Hi, I'd like you to take on a bench robot for pipetting. Diagnostic and genomics labs are losing people to hours of moving liquid between sample tubes, reagent troughs and microplates, and they want runs that carry on overnight. It should pipette eight channels at once and also carry plates around the deck by itself. We expect to build about 300 a year.

It stands on a bench 1.6 m wide and 0.9 m deep, with nothing rigid higher than 1 m (soft hoses may loop above that). Supply is 100 to 240 V, room 15 to 32 °C. The labware is fixed: standard microplates (127.76 x 85.48 mm, wells at 9 mm), 13 x 100 mm tubes, 50 ml conical tubes, and 0.2 ml tubes at 9 mm. I want room for at least 10 plates, 40 small tubes and a dozen 50 ml tubes, plus troughs, somewhere to heat the 0.2 ml tubes and somewhere to shake a plate. All eight channels should work in neighbouring wells, and also in eight 50 ml tubes standing in a row. Each draws at least 900 microlitres in one go, gets within 3 mm of the bottom of a 13 x 100 tube and lifts 60 mm clear of its rim. They should reach the whole width of the deck. Pipetting mustn't use up any plastic.

Plates weigh up to 350 g filled and must go from any plate place to any other. People load from the front, a rack at a time, and the machine should read a barcode on every rack or holder so mistakes get caught. Keep hands out while it moves, and stop the drives whenever the front is lifted. The front should lift with one hand, under 30 N, and stay up. Everything people touch gets wiped with 70% ethanol.

**Design reasoning**

**What the labware asks for**

Two numbers shape the machine. Neighbouring wells are 9 mm apart, so everything belonging to one channel must pass its neighbour within 9 mm. Eight 50 ml tubes need holes of 30.5 mm, which I space at 37 mm, so the same channels must also spread to 37 mm. Pipetting without consumables means fixed tips, and fixed tips must be flushed from the inside between samples.

**Two arms on one rear rail**

One arm could carry both tips and gripper, but then no plate moves while liquid does. I use two arms on a shared size 20 rail behind the deck. Each has a gear motor with a pinion on a fixed rack. Alone, an arm travels 1,140 mm. The parked second arm takes 110 mm of that, leaving 1,030 mm.

An arm hung only from the rear would be simpler. Its nose is about 503 mm from the rail, so 0.01 mm of give across the 20 mm rail becomes 0.25 mm at the nose. Each nose therefore has a 13 mm roller in a 13.4 mm track in the front beam, which carries it and holds it down.

**A deck of pins**

Fixed plate places would freeze the layout. The 3 mm stainless table instead has 45 positions at 25 mm, with five rows of acetal pins. A plate carrier takes six positions and a tube strip takes one. At 50 mm pitch each strip would waste half its space. Carriers have 6.4 mm grooves over pins 5.9 mm wide at table level, flared to 12 mm at the rear to catch them. A row of taller pins stops them.

**Eight Y drives at 9 mm pitch**

A folding linkage could spread the tips with one motor. However, 0.05 mm of play per link adds up to 0.35 mm over seven gaps, and the pitch is always equal. I give each channel its own stepper and its own runner on a miniature rail.

A runner is 28.9 mm long and cannot sit beside its neighbour at 9 mm, so the channels are staggered over four levels. Channels sharing a rail are then 36 mm apart when closed up. With three levels they would be 27 mm apart and would collide. The lead screws stand still and the nuts turn inside the steppers, so two channels share a screw yet move independently. The blocks are 8.8 mm thick, which leaves 0.2 mm between them. At 9 mm pitch the group travels 371 mm.

**Tip height driven from behind**

The Y steppers fill all four levels, so there is no room for a Z motor on a block. Eight 25 mm motors sit on the arm's back plate, 26 mm apart. Each turns a 4 mm square shaft, along which a brass pinion slides with its channel and drives a toothed stainless rod. The motor gives 400 N mm / 9 mm = 44 N. The stroke is 210 mm, taking the tip's end from 100 to 310 mm above the bench.

The tip is a 2 mm stainless tube with a 0.8 mm bore, held by a knurled nut in an acetal adapter. The adapter insulates it, so its capacitance can show when it touches liquid.

**Syringes away from the tips**

Pistons in the channels would need another drive each within the 9 mm pitch, and flushing would still need a water line. I put eight syringe pumps in the rear housing and join them to the tips with water-filled tubing. At 44.5 mm each they would take 15 deck positions if they stood on the table. A 6.5 mm bore and 30 mm stroke give π/4 x 6.5² x 30 = 995 microlitres. A 6 mm bore would give 848, which is too little. A valve on each pump switches between supply and tip. Glass, PTFE, PCTFE, PEEK and PVDF meet the water.

Two bulkheads separate the pumps from the power supply and the controller board. The bay between them drains through the rear wall, and the supply stands 15 mm off the shelf.

**Carrying plates**

Rubber pads open from 58 to 140 mm, so a plate fits lengthways or across. A 350 g plate weighs 3.4 N. Two pads pressing with 10 N at a friction of 0.5 hold 10 N.

The pads sit 115 mm to one side of the column. With the fingers forward, the rear plate place needs the column at y = 465 mm, 37 mm beyond its travel. The head therefore turns half round, within a range of 270°, and reaches that place from the front with the column at 235 mm.

**Loading and guarding**

The polycarbonate front panel hangs on four hinges with two 45 N gas springs. Open, they give about 1.4 times the panel's moment; closed, they are past centre and press it shut. Bolt locks with switches hold the lower corners, and the switches are wired to the controller board, which must cut the drives' power. A low opening lets carriers slide out under the closed panel.

Polycarbonate grows more than aluminium. Across the outer hinge screws that is 1,248 x 47e-6 x 17 K = 1.0 mm, or 0.5 mm at each end. The 5.5 mm holes give an M4 screw 0.75 mm. A barcode reader runs on its own rail behind the carriers.

**Making 300 a year**

- The beams between the side frames are extruded 6063 with screw ports in the section, so their ends only need tapping.
- Housing sheets are laser-cut and bent, with clinch nuts. Front panel, guards, lamp lens and rack shields are routed from polycarbonate, which a laser would scorch.
- Arm plates, channel blocks and pump chassis are milled 6061.
- Each machine has 75 pin strips, 48 tube inserts and 12 nests, enough to justify moulds; they get draft.
- The two end covers are thermoformed ABS with 3° of draft.
- Rails, motors, steppers, gas springs, locks, supply, scanner, heater and shaker are bought.

Motors take 22 x 8 W + 17 x 4 W = 244 W. Heater, shaker, scanner, lamp and locks add 137 W, so a 600 W, 24 V supply has room.

**Order of assembly**

Side frames and beams come first, then pins and table, rails, reader and arm carriages. The housing follows with its pumps and supply. The arms are built aside and bolted to their carriages from the front. Then come carriers, panel with front beam, guards, gas springs, tubing and wiring.

**Check against the brief**

- Bench: met. 1,450 mm wide, about 789 mm deep, which leaves 111 mm for the mains plug, and 882 mm high with the gripper column raised. The changes below make it 1,550 mm wide and bring a lid that stays under 1 m.
- Supply: met by the bought unit, which takes 100 to 240 V. Room temperature: the panes' growth is covered; the rest is to be tested.
- Capacity: met. 12 plates, 48 small tubes, 16 50 ml tubes, troughs, heater and shaker.
- Pitch: met, from 9 mm to beyond 37 mm.
- Volume: met, 995 microlitres.
- Tube depth: met, about 1 mm from the bottom of a 13 x 100 tube, and 112 mm above its rim when raised.
- Whole deck width: missed. The parked gripper keeps the tips off the last four positions, where the two 50 ml racks stand. The tips stop 465 mm right of centre and the last position is at 550 mm, so the frame, beams and rail must grow by 100 mm on that side, to 1,550 mm overall. That leaves 15 mm before the stop, as on the left.
- No plastic used: met. Carry-over after flushing is to be tested.
- Overnight runs: not shown. The water and waste cans must be sized for a night's flushing, and a whole night tried unattended.
- Plates between any places: met for reach, but a plate taken from a front place to a rear one arrives turned end for end, unless it is set down and gripped afresh at a free middle place. Grip on wet plates is to be tested.
- Barcodes: met. All twelve carriers have a flag at the rear for their code. The reader travels 581 mm each side of centre, past the outermost flag at 537.5 mm; reading the codes is to be tested. Without a flag on the third tube strip and both trough carriers, three would pass unread.
- Drives stop with the front lifted: open. The lock switches only report to the controller board. Its circuit for cutting the drives' power is not in the model yet and must be designed, then tested.
- Hands out: missed. The opening under the panel is 1,126 mm wide and 165 mm above the table. The work area is also open at the top. The panel must reach down to the table, so that racks slide out only when it is lifted. It then needs a ledge at its lower edge to lift it by, and a way to keep it from coming down on a carrier left half out. The top needs a lid above the raised column but under 1 m, with the hoses looped low enough to clear it when the tips are up. The longer panel, the lid, the wider frame and the circuit that cuts the drives' power are not in the model yet, and the machine cannot be released until all four are.
- Panel force: about 9 N at most by calculation, before seal friction and damping. It stays up. The wider panel that reaches the table has about 2.1 times the moment and needs gas springs stronger by as much. Its edge is 449 mm from the hinge instead of 286 mm, so the hand's force becomes 9 x 2.1 x 286 / 449 = 12 N of the 30 N allowed, with friction and damping still to be measured.
- Ethanol: met on the stainless table and on the acetal, PP and rigid PVC of the carriers, which stand it at 70%. The carrier trays, fascia and housing are painted, and a paint that withstands ethanol must still be chosen. The front panel, guards, lamp lens and rack shields need hard-coated polycarbonate, which stands such wiping, where acrylic takes only mild detergent. The model names no coat yet; the glued joints and screw holes are to be tested with ethanol. On the ABS end covers and the keys it is to be tested.

Other weak spots are mine too. The steep Y screws do not lock without power, so the channels must be homed again when it returns. A square shaft winds up by about 0.13 mm of tip height for 10 N at the tip when its channel is at the nose. The front panel is held open at its ends only, so its middle hangs lower, by up to about 23 mm once it reaches the table. The ledge at its lower edge must be made deep enough to stiffen it.

design.py (build123d, millimetres) builds the pieces and their assembly, and ends with product, the parts list, where each made piece names the folder of its shop programs. Part 1 of 5:

FILE: design.py
"""Liquid handling workstation: eight-tip pipetting arm, plate gripper arm, eight syringe pumps and a pinned deck."""
from contextlib import contextmanager
from math import acos, asin, cos, degrees, pi, radians, sin, tan

from build123d import *


RIGHT, BACK, UP = Vector(1, 0, 0), Vector(0, 1, 0), Vector(0, 0, 1)
LEFT, FRONT, DOWN = -RIGHT, -BACK, -UP
SIDES, CUT, ORIGIN = (-1, 1), Mode.SUBTRACT, (0, 0, 0)
PITCH = {2: 0.4, 2.5: 0.45, 3: 0.5, 4: 0.7, 5: 0.8, 6: 1, 8: 1, 10: 1, 12: 1}  # M8 to M12 are fine threads
CLEAR = {2: 2.4, 2.5: 2.9, 3: 3.4, 4: 4.5, 5: 5.5}
SUNK_HEAD = {2: 3.8, 2.5: 4.7, 3: 6.72, 4: 8.96}
CLINCH = {3: 4.2, 4: 5.4, 6: 8.7}  # holes for self-clinching nuts
FLOAT_HOLE, WASHER_T = 5.5, 1  # for M4, where polycarbonate grows or a rack is set
GROMMET_D, SMALL_GROMMET_D, TIE_HOLE, TIE_H = 12, 6, 6.5, 7

# Frame and housing
INNER, FRAME_T, GUARD_T, SKIN = 640, 10, 5, 1.5
OUTER = INNER + FRAME_T
FOOT_H, DECK, TABLE_T, TOP = 20, 88, 3, 870
HOUSE_Y, REAR_Y = 500, 763
BEAM_LOW, BEAM_TOP, LEDGE_Z, REBATE_Z, SLOT_Z = 545, 626, 568, 606, 611
BEAM_FACE = [(-12, BEAM_TOP), (-12, 570), (-6, 560), (-6, BEAM_LOW)]
FASCIA_Y = -16
FASCIA_FACE = [(-2, DECK), (FASCIA_Y, 69), (FASCIA_Y, FOOT_H)]
BEAM_PORTS, FASCIA_PORTS, X_PORTS = [(4.5, 577), (4.5, 597)], [(10, 26.5), (38.5, 55)], [(520, 377), (556, 377)]
RAIL_PORT_Z, FEET_Y = 51, (60, 700)
GRID, POSITIONS, STRIP_PINS = 25, 45, 3
PIN_ROWS, STOP_ROW, PIN_W, PIN_L = (122, 247, 408, 515, 656), 408, 6, 12
TABLE_SCREWS = [(s * 600, y, DECK) for s in SIDES for y in (33, *[row + 16 for row in PIN_ROWS])]
X_SHELF, PUMP_SHELF, CHAIN_SHELF = (580, 425), (HOUSE_Y + SKIN, 616), (HOUSE_Y + SKIN, 798)  # front edge, top face
SHELVES, SHELF_T, SHELF_LIP, SHELF_DROP, SHELF_Y = (X_SHELF, PUMP_SHELF, CHAIN_SHELF), 2, 20, 13, (600, 735)
DUCT_D, DUCT, TABLE_DUCT, WASTE_DUCT, MODULE_DUCT = 20, (-520, 735), (615, 365), (-605, 70), (305, 60)  # ways for leads and tubing
PANEL_LOW = PUMP_SHELF[1] - SHELF_LIP
DOOR_X, BEZEL_X, RECESS_X, RECESS_SLANT = (225, 610), (-150, 150), 201, 14.5
STRIP_SCREWS, DOOR_TOP_SCREWS = [[(x, HOUSE_Y + 13) for x in xs] for xs in (BEZEL_X, (275, 610))]
LEDGE_SCREWS = STRIP_SCREWS + [(s * x, y) for x, y in DOOR_TOP_SCREWS for s in SIDES]
WALL_Z, TOP_Y = (60, 450, 830), (540, 730)
TRIM_SCREWS = [(63.5, 616), (423.5, 616)]
GUARD_SCREWS = [(40, 79), (460, 79), (470, 396.5), (240, 518.5)]
COVER_D, COVER_T, COVER_POSTS = 75, 3, [(632, 200), (632, 720)]
LAMP_Y, LAMP_Z, LAMP_HOLES = 515, 850, [(-190, 0), (190, 0)]
KEY_X, KEY_Z, KEY_STROKE, SOCKET_X = (572, 617), 46, 1, (-628, -610)
KEY_DUCT, GRIP_TIE, READER_TIE = (KEY_X[0], 45, 36), (0, 690), (0, 745)
BOARD_AT, BOARD_L, BOARD_W, BOARD_T = (-400, 670), 160, 130, 1.6
BOARD_HOLES = [(x * (BOARD_L / 2 - 6), y * (BOARD_W / 2 - 6)) for x in SIDES for y in SIDES]
BOARD_PLUGS = {"J1": (72, 0), "J2": (-53, 56), "J3": (-27, 56), "J4": (-1, 56), "J5": (25, 56),
               "J6": (0, -56), "J7": (-24, -56), "J8": (-50, -56), "J9": (28, -56), "J10": (54, -56)}
SUPPLY_AT, MANIFOLD_AT, MANIFOLD_END, CHAIN_AT, TUBE_DUCT = (360, 660), (0, 700), 28, (-60, 654), (-95, 654)
SUPPLY_HOLES, SUPPLY_LIFT, SHELF_EARTH = [(x * 75, y * 25) for x in SIDES for y in SIDES], 15, (560, 640)
BULKHEAD_X, BULKHEAD_Y, BULKHEAD_DUCT_Z, BULKHEAD_HOLES = 190, 648, 770, [(14, -80), (14, 80)]
BAY_DRAIN, BAY_DRAIN_Z, SOCKET_W, INLET_H, INLET_L, USB_H = (60, 720), 560, 27, 47, 55, 31
MANIFOLD_HOLES, CHAIN_HOLES = [(-9, 21), (9, 21)], [(8, 0), (22, 0)]
INLET_AT, USB_AT, HOSE_AT, EARTH_AT, SOCKET_EARS = (550, 680), (-560, 680), (0, 630), (600, 720), 20

# Front panel
PANEL_T, HINGE_X, HINGE_AT, LEAF_HOLE, PANEL_SWING = 6, (-615, -205, 205, 615), (-12, 542), (9, 12), 120
LUG_T, LUG_W, LUG_Y, LUG_SIDE, LUG_FACE, CORNER_Z = 10, 20, 14, 14, 7, 650
STRUT_X, STRUT_TOP, STRUT_FOOT, STRUT_TUBE = 636, (LUG_Y, 464), (42, 230), 170
STRUT_NEWTONS, PANEL_MOMENT, PANEL_GRIP_Z = 45, 4900, 256  # open, the gas springs give 1.4 times the panel's moment
LOCK_X, LOCK_Y, LOCK_Z, LOCK_HOLES, KEEPER_Z, KEEPER_HOLE, BOLT_THROW = 636, 16, 135, (15, 60), 125, 7.5, 10

# Drives
MOTOR_D, MOTOR_L, MOTOR_HOLE, SHAFT_D, SHAFT_FLAT, SQUARE = 25, 90, 8.5, 4, 1.5, 4  # with encoder, brake and driver
STEPPER_W, Y_STEPPER_L, PUMP_STEPPER_L, STEPPER_HOLE, STEPPER_PILOT = 28, 28, 32, 11.5, 22  # NEMA 11
LEAD_D, Y_LEAD, PUMP_LEAD = 6, 12, 1
MODULE, X_MODULE, TEETH, BACKLASH = 1, 1.5, 18, 0.1
RACK_W, RACK_T, HUB_D, POCKET_D, PLAY = 10, 6, 8, 21, 0.1
MESH = RACK_W / 2 - MODULE + MODULE * TEETH / 2
GROOVE = RACK_T + PLAY
RAIL_L, RAIL_Y, RAIL_Z, RAIL_X, RUNNER_H = 1270, 525, 410, (-600, -300, 0, 300, 600), 30
RUNNER_HOLES = [(x * 18, y * 16) for x in SIDES for y in SIDES]
MINI_W, MINI_H, MINI_SEAT, MINI_HOLES = 9, 10, 3, [(x * 5, y * 7.5) for x in SIDES for y in SIDES]  # miniature rail guide, size 9
X_RACK_Y, X_RACK_H, X_RACK_HOLE, X_GAPS = 561, 20, 6, 265
X_MESH = X_RACK_H - X_MODULE + X_MODULE * TEETH / 2
SADDLE_Z, SADDLE_T, SADDLE_W, SADDLE_END, SADDLE_HOLE = RAIL_Z + RUNNER_H, 15, 90, 574, 32
SADDLE_MID, SADDLE_DOWEL, BUFFER_L, LONG_BUFFER_L, MOTOR_PLATE_T = SADDLE_Z + SADDLE_T / 2, 40, 20, 30, 4
READER_X, READER_Y, READER_W, READER_TOP = -117, 430, 78, 240
READER_RAIL_Y, READER_RACK_Z, READER_MOTOR_Y, HOOD_Y, SCANNER_Y = 708, 120, 741, (455, 505), (452, 478)
READER_LUG, READER_SIDE_SCREWS = (470, 135), [(505, 134), (680, 134)]

# Arms; x is measured from the tips or from the gripper's axis
NOSE_Y, ARM_FRONT, ARM_REAR, ARM_BACK, ARM_TOP, GUIDE_D, GUIDE_SEAT = 22, 30, 482, 490, 620, 10, 4
ARM_SPAN, ARM_MID, ARM_FLANGE_W, ARM_FLANGE_T = ARM_REAR - ARM_FRONT, (ARM_FRONT + ARM_REAR) / 2, 24, 9
ARM_SCREW_Z, ARM_SCREW_Y, ARM_COVER_T, ROLLER_D = (455, 600), (26, 486), 2, 13
TIPS_X, TIPS_LEFT, TIPS_RIGHT, TIPS_LOW, TIPS_WEB = -422, -57, 49, 430, 11
CHANNELS, LAST_Y, SPREAD, CLOSED = 8, 385, 38, 9
BLOCK_Z, BLOCK_W, BLOCK_H, BLOCK_T, BLOCK_COVER_T, LAND_H, ROD_PLAY = 520, 51, 120, 8.8, 1.2, 3, 0.04
BLOCK_FACE, BLOCK_SCREWS = -(RACK_T + ROD_PLAY) / 2, [(x * 9, z * 53) for x in SIDES for z in SIDES]
LANES, PINION_Z = (-45, -15, 15, 45), (-39, -13, 13, 39)  # channels four apart share a rail and a lead screw
Z_SHAFTS = [(s * MESH, z) for s in (1, -1) for z in PINION_Z]
Y_RAIL_X, Y_RAIL_L, RUNNER_Y = TIPS_RIGHT - TIPS_WEB + 1, 450, -12.6
Y_RAIL_SCREWS = [(-220, -160, y, 0, y + 160, 160, 220) for y in (-80, -60, -120, -80)]
Y_SCREW_X, LOBE_T, JOURNAL_L = -41.5, 3.5, 5
Y_SCREWS = [(Y_SCREW_X, BLOCK_Z + z) for z in LANES]
ROD_LOW, ROD_L, ROD_BORE, ROD_GAP, ROD_GAPS, ROD_SCREWS = 377, 358, 3.3, 22, 102, (5, 13)
ADAPTER_X, ADAPTER_SLOT, ADAPTER_FLOOR, SEAT_SLOT = (-17, 10), 18, 20, 10
TIP_D, TIP_BORE, TIP_L, TIP_END, TIP_TAPER = 2, 0.8, 136, 245, 6
COLLAR_Z, COLLAR_D, COLLAR_L, CONTACT_Z, NUT_SHANK = -7.6, 4, 3, -8.9, 12  # below the rod's end
LEVEL_AT, LEVEL_L, LEVEL_W, LEVEL_PLUGS = (-38, 145), 100, 34, {"J1": (-41, 0), "J2": (38, 0)}
LEVEL_HOLES = [(x * (LEVEL_L / 2 - 4), y * (LEVEL_W / 2 - 5)) for x in SIDES for y in SIDES]
HOSE_SHELF_Z, POST_L, POST_STUD, POSTS = 720, 115, 14, [(-58, 215 + 16 * i) for i in range(CHANNELS)]
HOSE_SHELF_X, MAST_SCREWS, CHAIN_END, CHAIN_H = -40, [(-28, 608), (10, 608)], -32, 25
TOW_T, TOW_Y, TOW_HOLES = 4, 530, [(0, -4), (0, 4)]
TOW_Z = CHAIN_SHELF[1] + CHAIN_H + TOW_T
MAST_DUCT, HOSE_DUCT, TIPS_LEAD, GRIP_LEAD, GRIP_TIE_Z = (-49, 805), (-44, 450), (20, 588), (-14, 588), 545
GRIP_X, GRIP_Y, GRIP_HALF, GRIP_LOW, GRIP_TURN = 244, 220, 59, 460, -32
GRIP_GUIDES, GRIP_SCREW_AT, GRIP_MOTOR_AT = [(-38, 590), (38, 590)], (-41, 522), (MESH, 575)
GRIP_PLATE_SCREWS, GRIP_BUFFER = [(-38, 556), (38, 556)], (-12, 560)
CARRIAGE_W, CARRIAGE_HALF, CARRIAGE_LOW, CARRIAGE_TOP = 96, 30, 542, 610
COLUMN_X, COLUMN_D, COLUMN_LOW, COLUMN_L, COLUMN_T, COLUMN_GAP, COLUMN_GAPS = 19.5, 8, 525, 327, 10, 20, 92
COLUMN_RACK_Y = CARRIAGE_HALF - GROOVE / 2
JAW_LEAD, JAW_LEAD_WAY, LIFT_MOTOR_WAY = (-20, 20), 8, 34  # ways for the gripper's leads
HEAD_Z, HEAD_WEB, HEAD_W, HEAD_HOLE = 410, 4, 50, 22.5
WRIST_D, WRIST_SWING, WRIST_LUG, WRIST_LUG_Z, WRIST_PIN_R = 36, (-90, 180), 225, 96, 21.5
WRIST_NECK, WRIST_WAIST, RETAINER_T = COLUMN_LOW - COLUMN_T - HEAD_Z, 18, 5
WRIST_SET_Z, RETAINER_SCREWS = WRIST_NECK - RETAINER_T / 2, [(x * 20, y * 10) for x in SIDES for y in SIDES]
WRIST_PINS = [(BACK * WRIST_PIN_R).rotate(Axis.Z, s * (45 - degrees(asin(4.75 / WRIST_PIN_R)))) for s in SIDES]
JAW_MIN, JAW_NOW, JAW_MAX, JAW_L, JAW_GAP, JAW_GAPS, JAW_PIN, JAW_HOLE, FINGER_T = 68, 92, 150, 96, 27, 18, 53, 2.5, 4
PAD_T, PAD_REACH, PAD_DROP = 5, 115, 64  # rubber pads, 58 to 140 apart, keep the fingers off the next plate

# Syringe pumps; from the foot of the front face. A bore of 6.5 and a stroke of 30 give 1 ml
PUMP_X, PUMP_Y, PUMP_W, PUMP_H, PUMP_T = [44.5 * (i - 3.5) for i in range(CHANNELS)], 535, 44, 140, 9
PUMP_FEET, PUMP_SCREW, PUMP_LEDGE, PUMP_SCREW_L = [(-10, 16), (-10, 36)], (-7, 28), (62, 70), 60
PUMP_RAIL, PUMP_RAIL_L, PUMP_RAIL_HOLE, PUMP_RUNNER_Z = (12, PUMP_T, 31.5), 60, 20, 46.5
STROKE, BORE, BARREL_D, BARREL_L, SYRINGE_Y, KNOB_Z, NOSE = 30, 6.5, 9, 44, -14, 49, 12
SLIDER_BACK, PLUNGER_D, PLUNGER_L, PLUNGER_PIN_D, PLUNGER_PIN_L, CAP_L = 36, 6, 44, 4, 7, 11
GLAND_L, STUD_L, LINER_T, BARREL_MOUTH = 1.4, 6.5, 1, (0.25, 0.8)
VALVE_Z, VALVE_R, VALVE_L, PORT_DEPTH, PASSAGE = 117, 13, 22, 8, 1.5  # M6 flat-bottomed ports
PLUG_D, PLUG_FLANGE, PLUG_HUB_L, PLUG_KEYWAY = 5, 7, 10.5, (3.5, 1.6, 6)
TUBE_D, SUPPLY_TUBE_D = 2, 3.2  # FEP tubing, bores 1.5 and 2.4
TO_TIP, TO_SUPPLY = UP.rotate(Axis.Y, 45), UP.rotate(Axis.Y, -45)

# Carriers; from the deck under their rear end. Each place is (x, how far it stands off the stop pins)
HOME, CARRIER_L, TRACK_W, TRACK_H = STOP_ROW - PIN_L / 2, 330, 6.4, 5
MOUTH_W, MOUTH_L, TROUGH_W, TROUGH_L, TROUGH_FLOOR = 12, 15, 38, 84, 8
PLATE_CARRIERS, TUBE_STRIPS = [(-385, 28), (-235, 8), (-85, 0), (65, 14)], [(-500, 36), (-475, 0), (350, 0)]
TROUGH_CARRIERS, TUBE_RACKS = [(387.5, 14), (437.5, 0)], [(487.5, 0), (537.5, 0)]
WASH_X, NARROW_CARRIER, MODULE_X = -550, (-525, 40), 210
NEST_L, NEST_W, NEST_T, NEST_Y, NEST_HOLE = 128.4, 86.2, 3, (-52, -148, -244), 46  # SBS nest
STAND_H, TRAY_T, STAND_TRACKS = 53, 2, (35, 35 - 3 * GRID)
STRIP_W, STRIP_H, STRIP_Y, INSERT_D, INSERT_Z = 23, 52, [-16 - 18.5 * i for i in range(16)], 16, 36
SHOE_W, SHOE_H, SHOE_WEB, SHOE_Y, FLAG_Z = 48, 28, 6, (-39.5, -261.5), 21
RACK_Y, TUBE_BLOCK_L, TUBE_BLOCK_H, TUBE_FLOOR = [-21 - 37 * i for i in range(8)], 300, 45, 6
CUP_Y, DRAIN = [y - CLOSED * i for y in (-45, -235) for i in range(CHANNELS)], (-172, 35)
MODULE_T, MODULE_Y, MODULE_HOLES, HEATER_H, WELL_HOLE = 10, (-250, -88), (-47.5, 52.5), 48, 45
WELL_BLOCK_H, WELL_MOUTH, WELL_TIP, WELL_DEPTH, WELL_ANGLE, WELL_LEAD_IN, WELL_SCREW_Z = 25, 5.8, 3, 12, 17, 0.5, 15
WELLS = [(CLOSED * (i - 5.5), CLOSED * (k - 3.5)) for k in range(8) for i in range(12)]


# ---------------------------------------------------------------- features

def aim(point, normal, x_dir=None):
    return Plane(origin=point, x_dir=x_dir, z_dir=normal).location


def on_x(x, points):
    return [(x, y, z) for y, z in points]


def on_y(y, points, lift=0):
    return [(x, y, z + lift) for x, z in points]


def on_z(z, points, about=(0, 0)):
    return [(x + about[0], y + about[1], z) for x, y in points]


def pair(centre, offset):
    return [Vector(centre) + Vector(offset) * s for s in SIDES]


def block(xs, ys, zs, mode=Mode.ADD):
    with Locations((min(xs), min(ys), min(zs))):
        Box(*[abs(b - a) for a, b in (xs, ys, zs)], align=Align.MIN, mode=mode)


def prism(plane, outline, amount, radius=0, mode=Mode.ADD):
    with BuildSketch(plane) as sketch:
        Polygon(*outline, align=None)
        if radius:
            fillet(sketch.vertices(), radius)
    extrude(sketch.sketch, amount, dir=plane.z_dir, mode=mode)


def corners(us, vs):
    return [(us[0], vs[0]), (us[1], vs[0]), (us[1], vs[1]), (us[0], vs[1])]


def turned(start, *steps, mode=Mode.ADD):
    """A stepped round about z; each step is (diameter, the z at which it ends)."""
    outline = [(0, start)]
    for d, z in steps:
        outline += [(d / 2, outline[-1][1]), (d / 2, z)]
    spun(outline + [(0, z)], mode)


def spun(outline, mode=Mode.ADD):
    with BuildSketch(Plane.XZ) as sketch:
        Polygon(*outline, align=None)
    revolve(sketch.sketch, Axis.Z, mode=mode)


def bent(plane, path, t, span):
    """Sheet along a middle line, with an inside radius of one thickness."""
    with BuildSketch(plane.offset(span[0])) as sketch:
        with BuildLine():
            FilletPolyline(*path, radius=1.5 * t)
        trace(line_width=t)
    extrude(sketch.sketch, span[1] - span[0], dir=plane.z_dir)


def drill(d, depth, normal, points):
    with Locations(*[aim(p, normal) for p in points]):
        Cylinder(d / 2, depth, align=(Align.CENTER, Align.CENTER, Align.MAX), mode=CUT)


def tap(m, depth, normal, points):
    """A blind thread, with its core hole three pitches deeper."""
    drill(m, depth, normal, points)
    drill(m - PITCH[m], depth + 3 * PITCH[m], normal, points)


def sink(m, depth, normal, points):
    with Locations(*[aim(p, normal) for p in points]):
        CounterSinkHole(CLEAR[m] / 2, SUNK_HEAD[m] / 2, depth, 90)


def motor_seat(centre, normal, across, t, hole=HUB_D + PLAY):
    """Holes for a gear motor that stands on the far face."""
    drill(hole, t, normal, [centre])
    sink(3, t, normal, pair(centre, across * MOTOR_HOLE))


def stepper_screws(centre):
    return pair(centre, (STEPPER_HOLE, 0, -STEPPER_HOLE))


def stepper_seat(centre, t):
    drill(STEPPER_PILOT + 0.5, t, BACK, [centre])
    drill(CLEAR[2.5], t, BACK, stepper_screws(centre))


def rounded_prism(plane, outline, amount):
    """An outline whose corners are (u, v), or (u, v, radius) where they are rounded."""
    with BuildSketch(plane) as sketch:
        Polygon(*[corner[:2] for corner in outline], align=None)
        for u, v, radius in (corner for corner in outline if len(corner) > 2):
            fillet(sketch.vertices().sort_by_distance((u, v))[0], radius)
    extrude(sketch.sketch, amount, dir=plane.z_dir)


def squared(start, end, play=0, mode=Mode.ADD):
    """The 4 mm square shaft."""
    half = SQUARE / 2 + play
    block((-half, half), (-half, half), (start, end), mode)


def flatted(start, end, play=0, mode=Mode.ADD):
    """The 4 mm shaft with one flat."""
    with BuildSketch(Plane.XY.offset(start)) as sketch:
        Circle(SHAFT_D / 2 + play)
        with Locations((SHAFT_FLAT + play, 0)):
            Rectangle(SHAFT_D, SHAFT_D, align=(Align.MIN, Align.CENTER), mode=CUT)
    extrude(sketch.sketch, end - start, mode=mode)


def gear(module, start, end):
    """Involute teeth of 20 degrees; one tooth lies on +x."""
    pitch = module * TEETH / 2
    base, tip, root = pitch * cos(radians(20)), pitch + module, pitch - 1.25 * module

    def flank(r, side):
        a, b = acos(min(base / r, 1)), radians(20)
        half = (pi * module / 2 - BACKLASH) / (2 * pitch) + tan(b) - b - tan(a) + a
        return r * cos(half), side * r * sin(half)

    with BuildSketch() as tooth:
        with BuildLine():
            for s in SIDES:
                Line((0, 0), flank(base, s))
                ThreePointArc(flank(base, s), flank(pitch + module / 4, s), flank(tip, s))
            ThreePointArc(flank(tip, -1), (tip, 0), flank(tip, 1))
        make_face()
    with BuildSketch(Plane.XY.offset(start)) as wheel:
        Circle(root)
        with PolarLocations(0, TEETH):
            add(tooth.sketch)
    extrude(wheel.sketch, end - start, dir=UP)


def rack_gaps(plane, module, count):
    """Tooth gaps along the plane's x, the first at its origin; the tips lie on its x axis."""
    top, root = [pi * module / 4 + h * module * tan(radians(20)) for h in (1, -1.25)]
    gap = [(-top, 0), (-root, -2.25 * module), (root, -2.25 * module), (top, 0)]
    comb = [(x + i * pi * module, y) for i in range(count) for x, y in gap]
    prism(plane.offset(-RACK_W), comb + [(comb[-1][0], 1), (-top, 1)], 2 * RACK_W, mode=CUT)


def hollow_beam(outline, wall, ports, ribs=()):
    """An extrusion between the side frames, with M5 threads in the ends of its screw ports."""
    with BuildSketch(Plane.YZ) as section:
        outer = Polygon(*outline, align=None)
        offset(outer, -wall, kind=Kind.INTERSECTION, mode=CUT)
        for rib in ribs:
            Polygon(*corners(*rib), align=None)
        with Locations(*ports):
            Circle(5)
            Circle((5 - PITCH[5]) / 2, mode=CUT)
    extrude(section.sketch, INNER, both=True)
    for s in SIDES:
        drill(5, 14, RIGHT * s, on_x(s * INNER, ports))


def tracks(xs, mouth=MOUTH_W):
    """Grooves that ride over the deck pins, flared at the rear to catch them."""
    half = [(mouth / 2, 0), (TRACK_W / 2, -MOUTH_L), (TRACK_W / 2, -CARRIER_L)]
    for x in xs:
        prism(Plane.XY, [(x + s * u, y) for s in SIDES for u, y in half[::s]], TRACK_H, mode=CUT)


def pin_seats(xs):
    """Pockets that drop over the two front rows of deck pins"""
    with BuildSketch() as sketch, Locations(*[(x, y - HOME) for x in xs for y in PIN_ROWS[:2]]):
        SlotOverall(PIN_L + 0.4, TRACK_W, rotation=90)
    extrude(sketch.sketch, TRACK_H, mode=CUT)


# ---------------------------------------------------------------- frame and housing

def make_side_frame():
    face, tower = FRAME_T / 2, HOUSE_Y + SKIN
    with BuildPart() as p:
        prism(Plane.YZ.offset(-face), [(REAR_Y, FOOT_H), (REAR_Y, TOP - SKIN), (tower + 2, TOP - SKIN), (tower, TOP - 4), (tower, BEAM_TOP),
                                       *BEAM_FACE, (170, BEAM_LOW), (tower, 369), (tower, DECK), *FASCIA_FACE], FRAME_T)
        drill(CLEAR[5], FRAME_T, RIGHT, on_x(face, BEAM_PORTS + FASCIA_PORTS + X_PORTS + [(y, RAIL_PORT_Z) for y in PIN_ROWS]))
        drill(CLEAR[4], FRAME_T, RIGHT, on_x(face, TRIM_SCREWS + COVER_POSTS + [(y, z - SHELF_DROP) for _, z in SHELVES for y in SHELF_Y]))
        drill(4, FRAME_T, RIGHT, on_x(face, GUARD_SCREWS + [(RAIL_Y, SADDLE_MID), (READER_RAIL_Y, READER_RACK_Z)]))
        tap(4, 10, BACK, [(0, REAR_Y, z) for z in WALL_Z])
        tap(4, 10, UP, [(0, y, TOP - SKIN) for y in TOP_Y])
        tap(5, 12, DOWN, [(0, y, FOOT_H) for y in FEET_Y])
    return p.part


def make_fascia():
    seat = DECK - TABLE_T
    with BuildPart() as p:
        hollow_beam([(45, FOOT_H), (45, seat), (20, seat), (20, DECK), *FASCIA_FACE], 4, FASCIA_PORTS)
        drill(3, 4, UP, [(x, y, seat) for x, y, _ in TABLE_SCREWS if y < PIN_ROWS[0]])
        drill(12, 4, FRONT, [(x, FASCIA_Y, KEY_Z) for x in KEY_X])
        drill(8, 4, FRONT, [(x, FASCIA_Y, KEY_Z - 8) for x in SOCKET_X])
        drill(DUCT_D, 4, BACK, [KEY_DUCT])
        top, low = [Vector(0, *corner) for corner in FASCIA_FACE[:2]]
        marks = [(top + low) / 2 + RIGHT * GRID * (i - POSITIONS // 2) for i in range(POSITIONS)]
        drill(3, 0.5, (top - low).cross(LEFT).normalized(), marks)  # the scale of deck positions
    return p.part


def make_deck_rail():
    seat = DECK - TABLE_T
    with BuildPart() as p:
        hollow_beam([(-25, 45), (25, 45), (25, seat), (8.2, seat), (8.2, seat - 2), (-8.2, seat - 2), (-8.2, seat), (-25, seat)],
                    4, [(0, RAIL_PORT_Z)])
        drill(3, 4, UP, [(x, y - STOP_ROW, seat) for x, y, _ in TABLE_SCREWS if 0 < y - STOP_ROW < GRID])
    return p.part


def make_worktable():
    with BuildPart() as p:
        with BuildSketch(Plane.XY.offset(DECK)):
            Polygon(*corners((0.5 - INNER, INNER - 0.5), (20.5, REAR_Y - 0.5)), align=None)
            with Locations(*[(0, y) for y in PIN_ROWS]), GridLocations(GRID, 0, POSITIONS, 1):
                SlotOverall(PIN_L + 0.2, PIN_W + 0.2, rotation=90, mode=CUT)
        extrude(amount=-TABLE_T)
        sink(3, TABLE_T, UP, TABLE_SCREWS)
        drill(DUCT_D, TABLE_T, UP, on_z(DECK, [TABLE_DUCT, WASTE_DUCT, MODULE_DUCT]))
        drill(CLEAR[5], TABLE_T, UP, [(x, READER_RAIL_Y, DECK) for x in RAIL_X])
    return p.part


def make_pin_strip(height=4):
    with BuildPart() as p:  # the pins are joined under the table
        Box(STRIP_PINS * GRID - 0.4, 16, 2, align=(Align.CENTER, Align.CENTER, Align.MAX))
        with BuildSketch(), GridLocations(GRID, 0, STRIP_PINS, 1):
            SlotOverall(PIN_L, PIN_W, rotation=90)
        extrude(amount=TABLE_T + height, taper=1)
        with BuildSketch(Plane.XY.offset(-2)), GridLocations(GRID, 0, STRIP_PINS, 1):
            SlotOverall(PIN_L - 3.2, PIN_W - 3.2, rotation=90)
        extrude(amount=TABLE_T + height, taper=1, mode=CUT)
    return p.part


def make_stop_strip():
    return make_pin_strip(height=8)


def make_x_beam():
    seat = X_RACK_Y + RACK_W / 2
    with BuildPart() as p:
        hollow_beam(corners((492, seat + 5), (370, RAIL_Z)), 5, X_PORTS,
                    [((492, 497), (RAIL_Z, RAIL_Z + 12)), ((seat, seat + 5), (RAIL_Z, RAIL_Z + 12)), ((RAIL_Y - 6, RAIL_Y + 6), (RAIL_Z - 9, RAIL_Z))])
        drill(5, 9, UP, [(x, RAIL_Y, RAIL_Z) for x in RAIL_X])
        drill(CLEAR[4], 5, BACK, [(x, seat + 5, RAIL_Z + X_RACK_HOLE) for x in RAIL_X])
    return p.part


def make_x_rack():
    with BuildPart() as p:
        Box(RAIL_L, RACK_W, X_RACK_H, align=(Align.CENTER, Align.CENTER, Align.MIN))
        rack_gaps(Plane((-(X_GAPS // 2) * pi * X_MODULE, 0, X_RACK_H), RIGHT, FRONT), X_MODULE, X_GAPS)
        drill(4, RACK_W, BACK, [(x, RACK_W / 2, X_RACK_HOLE) for x in RAIL_X])
    return p.part


def make_front_beam():
    rear, front = 0.4, -GUARD_T - 0.4
    slot = [(rear, BEAM_TOP), (rear, SLOT_Z), (front, SLOT_Z), (front, BEAM_TOP)]
    with BuildPart() as p:  # a slot for the front guard, a track that carries the arms' rollers and holds them down, and a web at the hinge screws
        hollow_beam([(10, BEAM_LOW), (10, BEAM_TOP), *slot, *BEAM_FACE], 2.5, BEAM_PORTS,
                    [*[((10, NOSE_Y - 2.5), (z, z + 4)) for z in (LEDGE_Z - 4, LEDGE_Z + ROLLER_D + 0.4)],
                     ((-6, 10), (550, 558)), ((-12, front), (SLOT_Z - 2.5, BEAM_TOP))])
        drill(CLEAR[4], 16, BACK, [(x + s * LEAF_HOLE[0], 10, HINGE_AT[1] + LEAF_HOLE[1]) for x in HINGE_X for s in SIDES])
    return p.part


def make_side_trim():
    middle = (TRIM_SCREWS[0][0] + TRIM_SCREWS[1][0]) / 2
    half = HOUSE_Y - 1 - middle
    with BuildPart() as p:
        prism(Plane.XZ.offset(-half), [(0, BEAM_LOW), (9, BEAM_LOW), (15, 570), (15, BEAM_TOP), (GUARD_T, BEAM_TOP),
                                       (GUARD_T, REBATE_Z), (0, REBATE_Z)], 2 * half)
        drill(4, 10, LEFT, [(GUARD_T, y - middle, z) for y, z in TRIM_SCREWS])
        drill(11, 4, LEFT, [(0, s * (y - middle), z) for y, z in BEAM_PORTS for s in SIDES])
    return p.part


def shelf(front, top):
    """A tray with four lips, screwed between the side frames and to the rear wall."""
    t, low, z = SHELF_T / 2, top - SHELF_LIP, top - SHELF_DROP
    bent(Plane.YZ, [(front + t, low), (front + t, top - t), (REAR_Y - t, top - t), (REAR_Y - t, low)], SHELF_T, (6 - INNER, INNER - 6))
    bent(Plane.XZ, [(t - INNER, low), (t - INNER, top - t), (INNER - t, top - t), (INNER - t, low)], SHELF_T, (8 - REAR_Y, -front - 8))
    for s in SIDES:
        drill(CLINCH[4], SHELF_T, RIGHT * s, [(s * INNER, y, z) for y in SHELF_Y])
    drill(CLINCH[4], SHELF_T, BACK, [(x, REAR_Y, z) for x in BEZEL_X])
    drill(DUCT_D, SHELF_T, UP, [(*DUCT, top)])


def make_x_shelf():
    with BuildPart() as p:
        shelf(*X_SHELF)
        drill(TIE_HOLE, SHELF_T, UP, on_z(X_SHELF[1], [GRIP_TIE, READER_TIE]))
    return p.part


def door_screws():
    return [(s * x, PUMP_SHELF[1] - SHELF_DROP) for x in (*DOOR_X, BEZEL_X[1]) for s in SIDES]


def make_pump_shelf():
    top = PUMP_SHELF[1]
    with BuildPart() as p:
        shelf(*PUMP_SHELF)
        drill(CLINCH[4], SHELF_T, FRONT, on_y(PUMP_SHELF[0], door_screws()))
        feet = [hole for x in PUMP_X for hole in on_z(top, PUMP_FEET, (x, PUMP_Y))]
        drill(CLEAR[4], SHELF_T, UP, feet + on_z(top, SUPPLY_HOLES, SUPPLY_AT) + [(*SHELF_EARTH, top)])
        drill(CLINCH[4], SHELF_T, UP, on_z(top, MANIFOLD_HOLES, MANIFOLD_AT) + on_z(top, bulkhead_screws()))
        drill(CLINCH[3], SHELF_T, UP, on_z(top, BOARD_HOLES, BOARD_AT))
        drill(CLINCH[6], SHELF_T, UP, [(*BAY_DRAIN, top)])
    return p.part


def bulkhead_screws():
    return [(s * (BULKHEAD_X + x), BULKHEAD_Y + y) for s in SIDES for x, y in BULKHEAD_HOLES]


def make_bulkhead():
    t, low, half = SKIN / 2, PUMP_SHELF[1], REAR_Y - 3 - BULKHEAD_Y
    with BuildPart() as p:  # parts the wet bay from the mains supply on one side and the board on the other
        bent(Plane.XZ, [(t, CHAIN_SHELF[1] - SHELF_T - 0.5), (t, low + t), (22, low + t)], SKIN, (-half, half))
        drill(CLEAR[4], SKIN, DOWN, on_z(low, BULKHEAD_HOLES))
        drill(DUCT_D, SKIN, LEFT, [(0, 0, BULKHEAD_DUCT_Z)])
    return p.part


def make_chain_shelf():
    with BuildPart() as p:
        shelf(*CHAIN_SHELF)
        drill(CLINCH[4], SHELF_T, UP, on_z(CHAIN_SHELF[1], CHAIN_HOLES, CHAIN_AT) + on_z(CHAIN_SHELF[1], LEDGE_SCREWS))
        drill(DUCT_D, SHELF_T, UP, [(*TUBE_DUCT, CHAIN_SHELF[1])])
    return p.part


def wall_screws():
    return [(s * (INNER + FRAME_T / 2), z) for s in SIDES for z in WALL_Z] + [(x, z - SHELF_DROP) for _, z in SHELVES for x in BEZEL_X]


def make_rear_wall():
    y = REAR_Y + SKIN
    with BuildPart() as p:
        with BuildSketch(Plane.XZ.offset(-y)):
            Polygon(*corners((-OUTER, OUTER), (FOOT_H, TOP - SKIN)), align=None)
            for at, height in ((INLET_AT, INLET_H), (USB_AT, USB_H)):
                with Locations(at):
                    RectangleRounded(SOCKET_W + 1, height + 1, 1, mode=CUT)
            with Locations((SUPPLY_AT[0], 700), (BOARD_AT[0], 700)), GridLocations(14, 0, 14, 1):  # vents
                SlotOverall(80, 4, rotation=90, mode=CUT)
        extrude(amount=SKIN)
        drill(CLEAR[4], SKIN, BACK, on_y(y, wall_screws() + [EARTH_AT]))
        drill(FLOAT_HOLE, SKIN, BACK, [(x, y, READER_RACK_Z + X_RACK_HOLE) for x in RAIL_X])
        drill(DUCT_D, SKIN, BACK, [(BAY_DRAIN[0], y, BAY_DRAIN_Z)])
        drill(CLINCH[3], SKIN, BACK, [ear for at in on_y(y, [INLET_AT, USB_AT]) for ear in pair(at, RIGHT * SOCKET_EARS)])
        drill(GROMMET_D, SKIN, BACK, on_y(y, [HOSE_AT]))
    return p.part


def make_top_cover():
    t = SKIN / 2
    with BuildPart() as p:
        bent(Plane.YZ, [(HOUSE_Y + t, 832), (HOUSE_Y + t, TOP - t), (REAR_Y + SKIN, TOP - t)], SKIN, (-OUTER, OUTER))
        prism(Plane.XZ.offset(-HOUSE_Y), corners((-255, 255), (LAMP_Z - 5, LAMP_Z + 5)), -SKIN, 2, CUT)
        drill(CLEAR[4], SKIN, UP, [(s * (INNER + FRAME_T / 2), y, TOP) for s in SIDES for y in TOP_Y])
        drill(CLEAR[3], SKIN, UP, on_z(TOP, LAMP_HOLES, (0, LAMP_Y)))
    return p.part


def make_lamp_lens():
    with BuildPart() as p:
        prism(Plane.XZ, [(-265, -9), (265, -9), (270, 9), (-270, 9)], 2, 1)
    return p.part


def make_right_door():
    top, y, z = CHAIN_SHELF[1] - 3, HOUSE_Y + SKIN / 2, CHAIN_SHELF[1] + SKIN / 2
    along = UP.rotate(Axis.Y, RECESS_SLANT)
    edge = Vector(RECESS_X + 3, HOUSE_Y, PANEL_LOW)
    with BuildPart() as p:
        prism(Plane.XZ.offset(-HOUSE_Y), [(edge.X, PANEL_LOW), (INNER - 1, PANEL_LOW), (INNER - 1, top),
                                          (edge.X + (top - PANEL_LOW) * tan(radians(RECESS_SLANT)), top)], -SKIN)
        bent(Plane(edge, BACK.cross(along), along), [(10, SKIN / 2), (-2.5, SKIN / 2), (-2.5, 32)], SKIN, (26, 168))
        bent(Plane.YZ, [(y, top - 5), (y, z), (y + 19, z)], SKIN, (262, INNER - 4))
        drill(CLEAR[4], SKIN, DOWN, on_z(CHAIN_SHELF[1], DOOR_TOP_SCREWS))
        drill(CLEAR[4], SKIN, FRONT, [(x, HOUSE_Y, PUMP_SHELF[1] - SHELF_DROP) for x in DOOR_X])
    return p.part


def make_left_door():
    return mirror(make_right_door(), Plane.YZ)


def make_pump_bezel():
    t, sill = SKIN / 2, PUMP_SHELF[1] + 2
    with BuildPart() as p:
        bent(Plane.YZ, [(HOUSE_Y + t, PANEL_LOW), (HOUSE_Y + t, sill), (PUMP_Y - 2 + t, sill), (PUMP_Y - 2 + t, sill + 10)],
             SKIN, (-RECESS_X, RECESS_X))
        for s in SIDES:
            prism(Plane.XZ.offset(2 - PUMP_Y), [(s * 179, sill + 10), (s * 212, sill + 10), (s * 248, 770), (s * 179, 770)], -SKIN)
            prism(Plane.XY.offset(sill - t), corners((s * 8, s * 168), (HOUSE_Y + 14, HOUSE_Y + 20)), SKIN, 2, CUT)
        drill(CLEAR[4], SKIN, FRONT, [(x, HOUSE_Y, PUMP_SHELF[1] - SHELF_DROP) for x in BEZEL_X])
    return p.part


def make_bezel_strip():
    low, top = [(RECESS_X - 2 + (z - PANEL_LOW) * tan(radians(RECESS_SLANT)), z) for z in (760, CHAIN_SHELF[1] - 3)]
    y, z = HOUSE_Y + SKIN / 2, CHAIN_SHELF[1] + SKIN / 2
    with BuildPart() as p:
        prism(Plane.XZ.offset(-HOUSE_Y), [(-low[0], low[1]), low, top, (-top[0], top[1])], -SKIN)
        bent(Plane.YZ, [(y, top[1] - 5), (y, z), (y + 19, z)], SKIN, (4 - top[0], top[0] - 4))
        drill(CLEAR[4], SKIN, DOWN, on_z(CHAIN_SHELF[1], STRIP_SCREWS))
    return p.part


def end_cover_form(inset, skirt=0):
    """The faceted body of an end cover, with 3 degrees of draft."""
    half, draft = (TOP - FOOT_H) / 2 - inset, tan(radians(3))
    front, rear, depth = HOUSE_Y + inset, REAR_Y + SKIN - inset, COVER_D - inset
    with BuildPart() as p:
        prism(Plane.XY.offset(-TOP), [(-skirt, front - skirt * draft), (50 - inset * 0.7, front + 50 * draft), (depth, 578), (depth, 686),
                                       (42 - inset * 0.7, rear - 42 * draft), (-skirt, rear + skirt * draft)], 2 * TOP)
        prism(Plane.XZ, [(x, s * (half - x * draft)) for x, s in corners((-skirt, depth), SIDES)], -TOP, mode=Mode.INTERSECT)
        fillet(p.edges().filter_by(lambda e: e.center().X > 1), 8 - inset)
    return p.part


def make_end_cover():
    with BuildPart() as p:
        add(end_cover_form(0, skirt=-0.5))
        add(end_cover_form(COVER_T), mode=CUT)
    return p.part


def make_cover_post():
    with BuildPart() as p:
        turned(0, (25, COVER_D - COVER_T))
        tap(4, 12, DOWN, [ORIGIN])
    return p.part


def make_controller_board():
    with BuildPart() as p:
        Box(BOARD_L, BOARD_W, BOARD_T, align=(Align.CENTER, Align.CENTER, Align.MIN))
        drill(3.2, BOARD_T, DOWN, on_z(0, BOARD_HOLES))
    return p.part


# ---------------------------------------------------------------- guards and front panel

def make_upper_guard():
    with BuildPart() as p:
        prism(Plane.YZ, corners((0, HOUSE_Y - 1), (REBATE_Z + 0.5, TOP)), GUARD_T)
        drill(FLOAT_HOLE, GUARD_T, LEFT, on_x(0, TRIM_SCREWS + [(LUG_Y, CORNER_Z)]))
    return p.part


def make_front_guard():
    half = [(INNER - 4, SLOT_Z + 1), (INNER - 4, BEAM_TOP), (OUTER + GUARD_T, BEAM_TOP), (OUTER + GUARD_T, TOP)]
    with BuildPart() as p:
        prism(Plane.XZ, half + [(-x, z) for x, z in half[::-1]], GUARD_T, 2)
        drill(FLOAT_HOLE, GUARD_T, BACK, [(s * (OUTER - LUG_T / 2), 0, CORNER_Z + LUG_FACE) for s in SIDES])
    return p.part


def guard_fittings():
    return [(STRUT_FOOT[0], STRUT_FOOT[1] + s * LUG_SIDE) for s in SIDES] + [(LOCK_Y, LOCK_Z + z) for z in LOCK_HOLES]


def make_lower_guard():
    with BuildPart() as p:
        prism(Plane.YZ, [(0, 70), (HOUSE_Y - 1, 70), (HOUSE_Y - 1, 392), (212, BEAM_LOW - 1), (0, BEAM_LOW - 1)], GUARD_T, 2)
        drill(FLOAT_HOLE, GUARD_T, LEFT, on_x(0, GUARD_SCREWS + guard_fittings()))
    return p.part


def panel_fittings():
    return [(s * (OUTER - 1 - LUG_T / 2), STRUT_TOP[1] + k * LUG_FACE) for s in SIDES for k in SIDES] + \
           [(s * LOCK_X + k * KEEPER_HOLE, KEEPER_Z) for s in SIDES for k in SIDES]


def make_front_panel():
    half = [(563, 253), (563, DECK + 5), (OUTER + GUARD_T, DECK + 5), (OUTER + GUARD_T, HINGE_AT[1] - 3)]
    with BuildPart() as p:  # carriers pass through the low opening
        prism(Plane.XZ, half + [(-x, z) for x, z in half[::-1]], PANEL_T, 5)
        drill(FLOAT_HOLE, PANEL_T, BACK, on_y(0, panel_fittings()))
        drill(FLOAT_HOLE, PANEL_T, BACK, [(x + s * LEAF_HOLE[0], 0, HINGE_AT[1] - LEAF_HOLE[1]) for x in HINGE_X for s in SIDES])
    return p.part


def make_lug():
    """Joins two guards at a corner, or carries the eye of a gas spring."""
    with BuildPart() as p:
        block((-LUG_T / 2, LUG_T / 2), (-LUG_Y, LUG_W - LUG_Y), (-20, 20))
        drill(4, LUG_T, RIGHT, [(LUG_T / 2, 0, z) for z in (-LUG_SIDE, 0, LUG_SIDE)])
        tap(4, 9, FRONT, pair((0, -LUG_Y, 0), UP * LUG_FACE))
    return p.part


def make_keeper():
    with BuildPart() as p:
        block((-12.5, 12.5), (0, 28), (-7.5, 7.5))
        drill(11, 15, UP, [(0, LOCK_Y, 7.5)])
        tap(4, 8, FRONT, pair(ORIGIN, RIGHT * KEEPER_HOLE))
    return p.part


# ---------------------------------------------------------------- X carriages and barcode reader

def make_saddle():
    half = SADDLE_W / 2
    with BuildPart() as p:
        block((-half, half), (ARM_BACK, SADDLE_END), (SADDLE_Z, SADDLE_Z + SADDLE_T))
        prism(Plane.XY.offset(SADDLE_Z), corners((-20, 20), (552, SADDLE_END + 10)), SADDLE_T, 7, CUT)
        drill(CLEAR[5], SADDLE_T, DOWN, on_z(SADDLE_Z, RUNNER_HOLES, (0, RAIL_Y)))
        tap(5, 14, FRONT, pair((0, ARM_BACK, SADDLE_MID), RIGHT * SADDLE_HOLE))
        drill(3.98, 10, FRONT, pair((0, ARM_BACK, SADDLE_MID), RIGHT * SADDLE_DOWEL))
        tap(4, 10, BACK, pair((0, SADDLE_END, SADDLE_MID), RIGHT * SADDLE_HOLE))
        tap(4, 10, RIGHT, [(half, RAIL_Y, SADDLE_MID)])
    return p.part


def make_motor_plate():
    with BuildPart() as p:
        prism(Plane.XZ.offset(-SADDLE_END), corners((-40, 40), (SADDLE_Z - 11, SADDLE_Z + SADDLE_T)), -MOTOR_PLATE_T, 3)
        motor_seat((0, SADDLE_END, RAIL_Z + X_MESH), FRONT, RIGHT, MOTOR_PLATE_T)
        drill(CLEAR[4], MOTOR_PLATE_T, FRONT, pair((0, SADDLE_END, SADDLE_MID), RIGHT * SADDLE_HOLE))
    return p.part


def make_x_pinion():
    with BuildPart() as p:  # z is measured from the motor's face
        turned(5, (14, 12))
        gear(X_MODULE, 12, 20)
        drill(SHAFT_D, 15, UP, [(0, 0, 20)])
        drill(3, 7, RIGHT, [(7, 0, 8.5)])
    return p.part


def make_reader_base():
    t, floor, top = 3, DECK + RUNNER_H, READER_TOP - 2 * SKIN
    rear, half, x = READER_MOTOR_Y + t / 2, READER_W / 2 - 4, (READER_W - t) / 2 - SKIN
    with BuildPart() as p:
        bent(Plane.YZ, [(rear, 172), (rear, floor + t / 2), (READER_Y + t / 2, floor + t / 2), (READER_Y + t / 2, top - t / 2),
                        (HOOD_Y[1] + 10, top - t / 2)], t, (-half, half))
        for s in SIDES:
            block((s * 28, s * half), (482, 699), (floor, floor + t), CUT)
        bent(Plane.XZ, [(-x, floor + 24), (-x, floor + t / 2), (x, floor + t / 2), (x, floor + 24)], t, (-695, -486))
        for s in SIDES:
            drill(3, t, RIGHT * s, on_x(s * (x + t / 2), READER_SIDE_SCREWS))
        prism(Plane.XZ.offset(-READER_Y), corners((-7, 7), (floor + 18, 200)), -t, 2, CUT)
        motor_seat((0, READER_MOTOR_Y + t, READER_RACK_Z + X_MESH), BACK, RIGHT, t)
        drill(CLEAR[5], t, DOWN, on_z(floor, RUNNER_HOLES, (0, READER_RAIL_Y)))
        drill(CLEAR[3], t, DOWN, [(0, y, floor) for y in SCANNER_Y])
        drill(3, t, UP, [(0, y, top) for y in HOOD_Y])
    return p.part


def reader_shell(side, top, reach):
    x, z = side * (READER_W - SKIN) / 2, top - SKIN / 2
    bent(Plane.XZ, [(x, DECK + 21), (x, z), (-side * reach, z)], SKIN, (-READER_MOTOR_Y - 8, -READER_Y))
    drill(CLEAR[3], SKIN, UP, [(0, y, top) for y in HOOD_Y])
    drill(4, SKIN, RIGHT * side, on_x(side * READER_W / 2, READER_SIDE_SCREWS))


def make_reader_side():
    with BuildPart() as p:
        reader_shell(1, READER_TOP - SKIN, 30)
    return p.part


def make_reader_hood():
    with BuildPart() as p:
        reader_shell(-1, READER_TOP, READER_W / 2 - 1)
        drill(CLEAR[4], SKIN, LEFT, pair((-READER_W / 2, *READER_LUG), UP * LUG_SIDE))
    return p.part


# ---------------------------------------------------------------- arm frames

def beam_screws(outer, low, side=1):
    edge = ARM_FLANGE_T / 2
    return [(side * x, z) for x in (outer - edge, outer - ARM_FLANGE_W + edge) for z in (low + edge, ARM_TOP - edge)]


def arm_beam(outer, low, web):
    """A channel extrusion that is screwed between nose and back plate and keeps the arm square"""
    x, w, z0, z1 = outer - ARM_FLANGE_W, outer - web, low + ARM_FLANGE_T, ARM_TOP - ARM_FLANGE_T
    with BuildPart() as p:
        prism(Plane.XZ.offset(-ARM_SPAN / 2), [(x, low), (outer, low), (outer, ARM_TOP), (x, ARM_TOP), (x, z1), (w, z1), (w, z0), (x, z0)], ARM_SPAN)
        for s in SIDES:
            tap(3, 8, BACK * s, on_y(s * ARM_SPAN / 2, beam_screws(outer, low)))
    return p.part


def make_gripper_arm_beam():
    return arm_beam(GRIP_HALF, GRIP_LOW, 3)


def make_tip_arm_beam():
    with BuildPart() as p:
        add(arm_beam(TIPS_RIGHT, TIPS_LOW, TIPS_WEB))
        for (_, z), holes in zip(Y_SCREWS, Y_RAIL_SCREWS):  # seats for the four rails
            block((0, Y_RAIL_X), (-ARM_SPAN, ARM_SPAN), [z + s * (MINI_W + PLAY) / 2 for s in SIDES], CUT)
            tap(3, 6, LEFT, [(Y_RAIL_X, y, z) for y in holes])
    return p.part

def arm_plate(xs, low, rear, leads, beams):
    """A nose or back plate; the lead screws are screwed into the nose and drawn taut through the back."""
    face, outside, inward = (ARM_REAR, ARM_BACK, FRONT) if rear else (ARM_FRONT, NOSE_Y, BACK)
    t = abs(outside - face)
    block(xs, (face, outside), (low, ARM_TOP))
    sink(3, t, -inward, on_y(outside, beams))
    drill(CLEAR[3] if rear else 3, t, inward, on_y(face, leads))
    if rear:
        drill(CLEAR[5], t, inward, pair((0, face, SADDLE_MID), RIGHT * SADDLE_HOLE))
        drill(4.02, t, inward, pair((0, face, SADDLE_MID), RIGHT * SADDLE_DOWEL))
    else:
        drill(4, t, inward, [(0, face, LEDGE_Z + ROLLER_D / 2)])


def tip_arm_plate(rear):
    arm_plate((TIPS_LEFT, TIPS_RIGHT), TIPS_LOW, rear, Y_SCREWS, beam_screws(TIPS_RIGHT, TIPS_LOW))
    tap(3, 8, LEFT, [(TIPS_LEFT, ARM_SCREW_Y[rear], z) for z in ARM_SCREW_Z])
    tap(3, 7, UP, [(HOSE_SHELF_X, ARM_SCREW_Y[rear], ARM_TOP)])


def make_tip_arm_nose():
    with BuildPart() as p:
        tip_arm_plate(rear=False)
        drill(HUB_D + PLAY, JOURNAL_L + 0.5, BACK, on_y(ARM_FRONT, Z_SHAFTS, BLOCK_Z))
    return p.part


def make_tip_arm_back():
    t = ARM_BACK - ARM_REAR
    with BuildPart() as p:
        tip_arm_plate(rear=True)
        for at in on_y(ARM_REAR, Z_SHAFTS, BLOCK_Z):
            motor_seat(at, FRONT, UP, t)
        drill(3, t, BACK, on_y(ARM_BACK, MAST_SCREWS))
        drill(GROMMET_D, t, BACK, on_y(ARM_BACK, [TIPS_LEAD]))
    return p.part


def gripper_beam_screws():
    return [at for s in SIDES for at in beam_screws(GRIP_HALF, GRIP_LOW, s)]


def make_gripper_arm_nose():
    with BuildPart() as p:
        arm_plate((-GRIP_HALF, GRIP_HALF), GRIP_LOW, False, [GRIP_SCREW_AT], gripper_beam_screws())
        drill(GUIDE_D, GUIDE_SEAT + 0.5, BACK, on_y(ARM_FRONT, GRIP_GUIDES))
    return p.part


def make_gripper_arm_back():
    with BuildPart() as p:
        arm_plate((-GRIP_HALF, GRIP_HALF), SADDLE_Z - 2, True, [GRIP_SCREW_AT], gripper_beam_screws())
        drill(GUIDE_D, GUIDE_SEAT, FRONT, on_y(ARM_REAR, GRIP_GUIDES))
        drill(LIFT_MOTOR_WAY, ARM_BACK - ARM_REAR, FRONT, on_y(ARM_REAR, [GRIP_MOTOR_AT]))  # passes the lift motor with its lead
        drill(4, ARM_BACK - ARM_REAR, FRONT, on_y(ARM_REAR, [GRIP_BUFFER]))
        drill(GROMMET_D, ARM_BACK - ARM_REAR, BACK, on_y(ARM_BACK, [GRIP_LEAD]))
        drill(TIE_HOLE, ARM_BACK - ARM_REAR, BACK, [(GRIP_LEAD[0], ARM_BACK, GRIP_TIE_Z)])
    return p.part


def make_tip_arm_side():
    with BuildPart() as p:
        with BuildSketch(Plane.YZ):
            Polygon((NOSE_Y, TIPS_LOW), (ARM_BACK, TIPS_LOW), (ARM_BACK, 695), (90, 695), (90, ARM_TOP), (NOSE_Y, ARM_TOP), align=None)
            with Locations((260, 642)), GridLocations(30, 0, CHANNELS, 1):
                Circle(11, mode=CUT)
                Rectangle(22, 11, align=(Align.CENTER, Align.MAX), mode=CUT)
        extrude(amount=-ARM_COVER_T)
        drill(CLEAR[3], ARM_COVER_T, RIGHT, [(0, y, z) for y in ARM_SCREW_Y for z in ARM_SCREW_Z])
    return p.part


def make_tubing_shelf():
    t = 3
    with BuildPart() as p:
        bent(Plane.XZ, [(TIPS_LEFT + 1, ARM_TOP + t / 2), (-15, ARM_TOP + t / 2), (-15, HOSE_SHELF_Z - t / 2), (-70, HOSE_SHELF_Z - t / 2)],
             t, (-ARM_BACK, -NOSE_Y))
        block((-70, 0), (NOSE_Y, 40), (HOSE_SHELF_Z - 25, HOSE_SHELF_Z), CUT)
        drill(CLEAR[3], t, DOWN, [(HOSE_SHELF_X, y, ARM_TOP) for y in ARM_SCREW_Y])
        drill(8.4, t, UP, on_z(HOSE_SHELF_Z, POSTS))
        drill(4, t, UP, on_z(HOSE_SHELF_Z, [(-62, 180), (-32, 180), (-32, 150)]))
        drill(DUCT_D, t, UP, [(*HOSE_DUCT, HOSE_SHELF_Z)])
        drill(CLINCH[3], t, DOWN, on_level_board(ARM_TOP, LEVEL_HOLES))
    return p.part


def on_level_board(z, points):
    return on_z(z, [(-y, x) for x, y in points], LEVEL_AT)


def make_level_board():
    with BuildPart() as p:  # senses each tip's capacitance, which jumps when it meets liquid
        Box(LEVEL_L, LEVEL_W, BOARD_T, align=(Align.CENTER, Align.CENTER, Align.MIN))
        drill(3.2, BOARD_T, DOWN, on_z(0, LEVEL_HOLES))
    return p.part


def make_post_bar():
    (x, first), (_, last) = POSTS[0], POSTS[-1]
    with BuildPart() as p:  # the nut of all eight posts
        block((x - 8, x + 8), (first - 12, last + 12), (-10, 0))
        drill(8, 10, UP, on_z(0, POSTS))
    return p.part


def make_tubing_post():
    with BuildPart() as p:
        turned(-POST_STUD, (8, -2), (6.7, 0), (14, POST_L))
        drill(4, POST_L + POST_STUD, UP, [(0, 0, POST_L)])
    return p.part
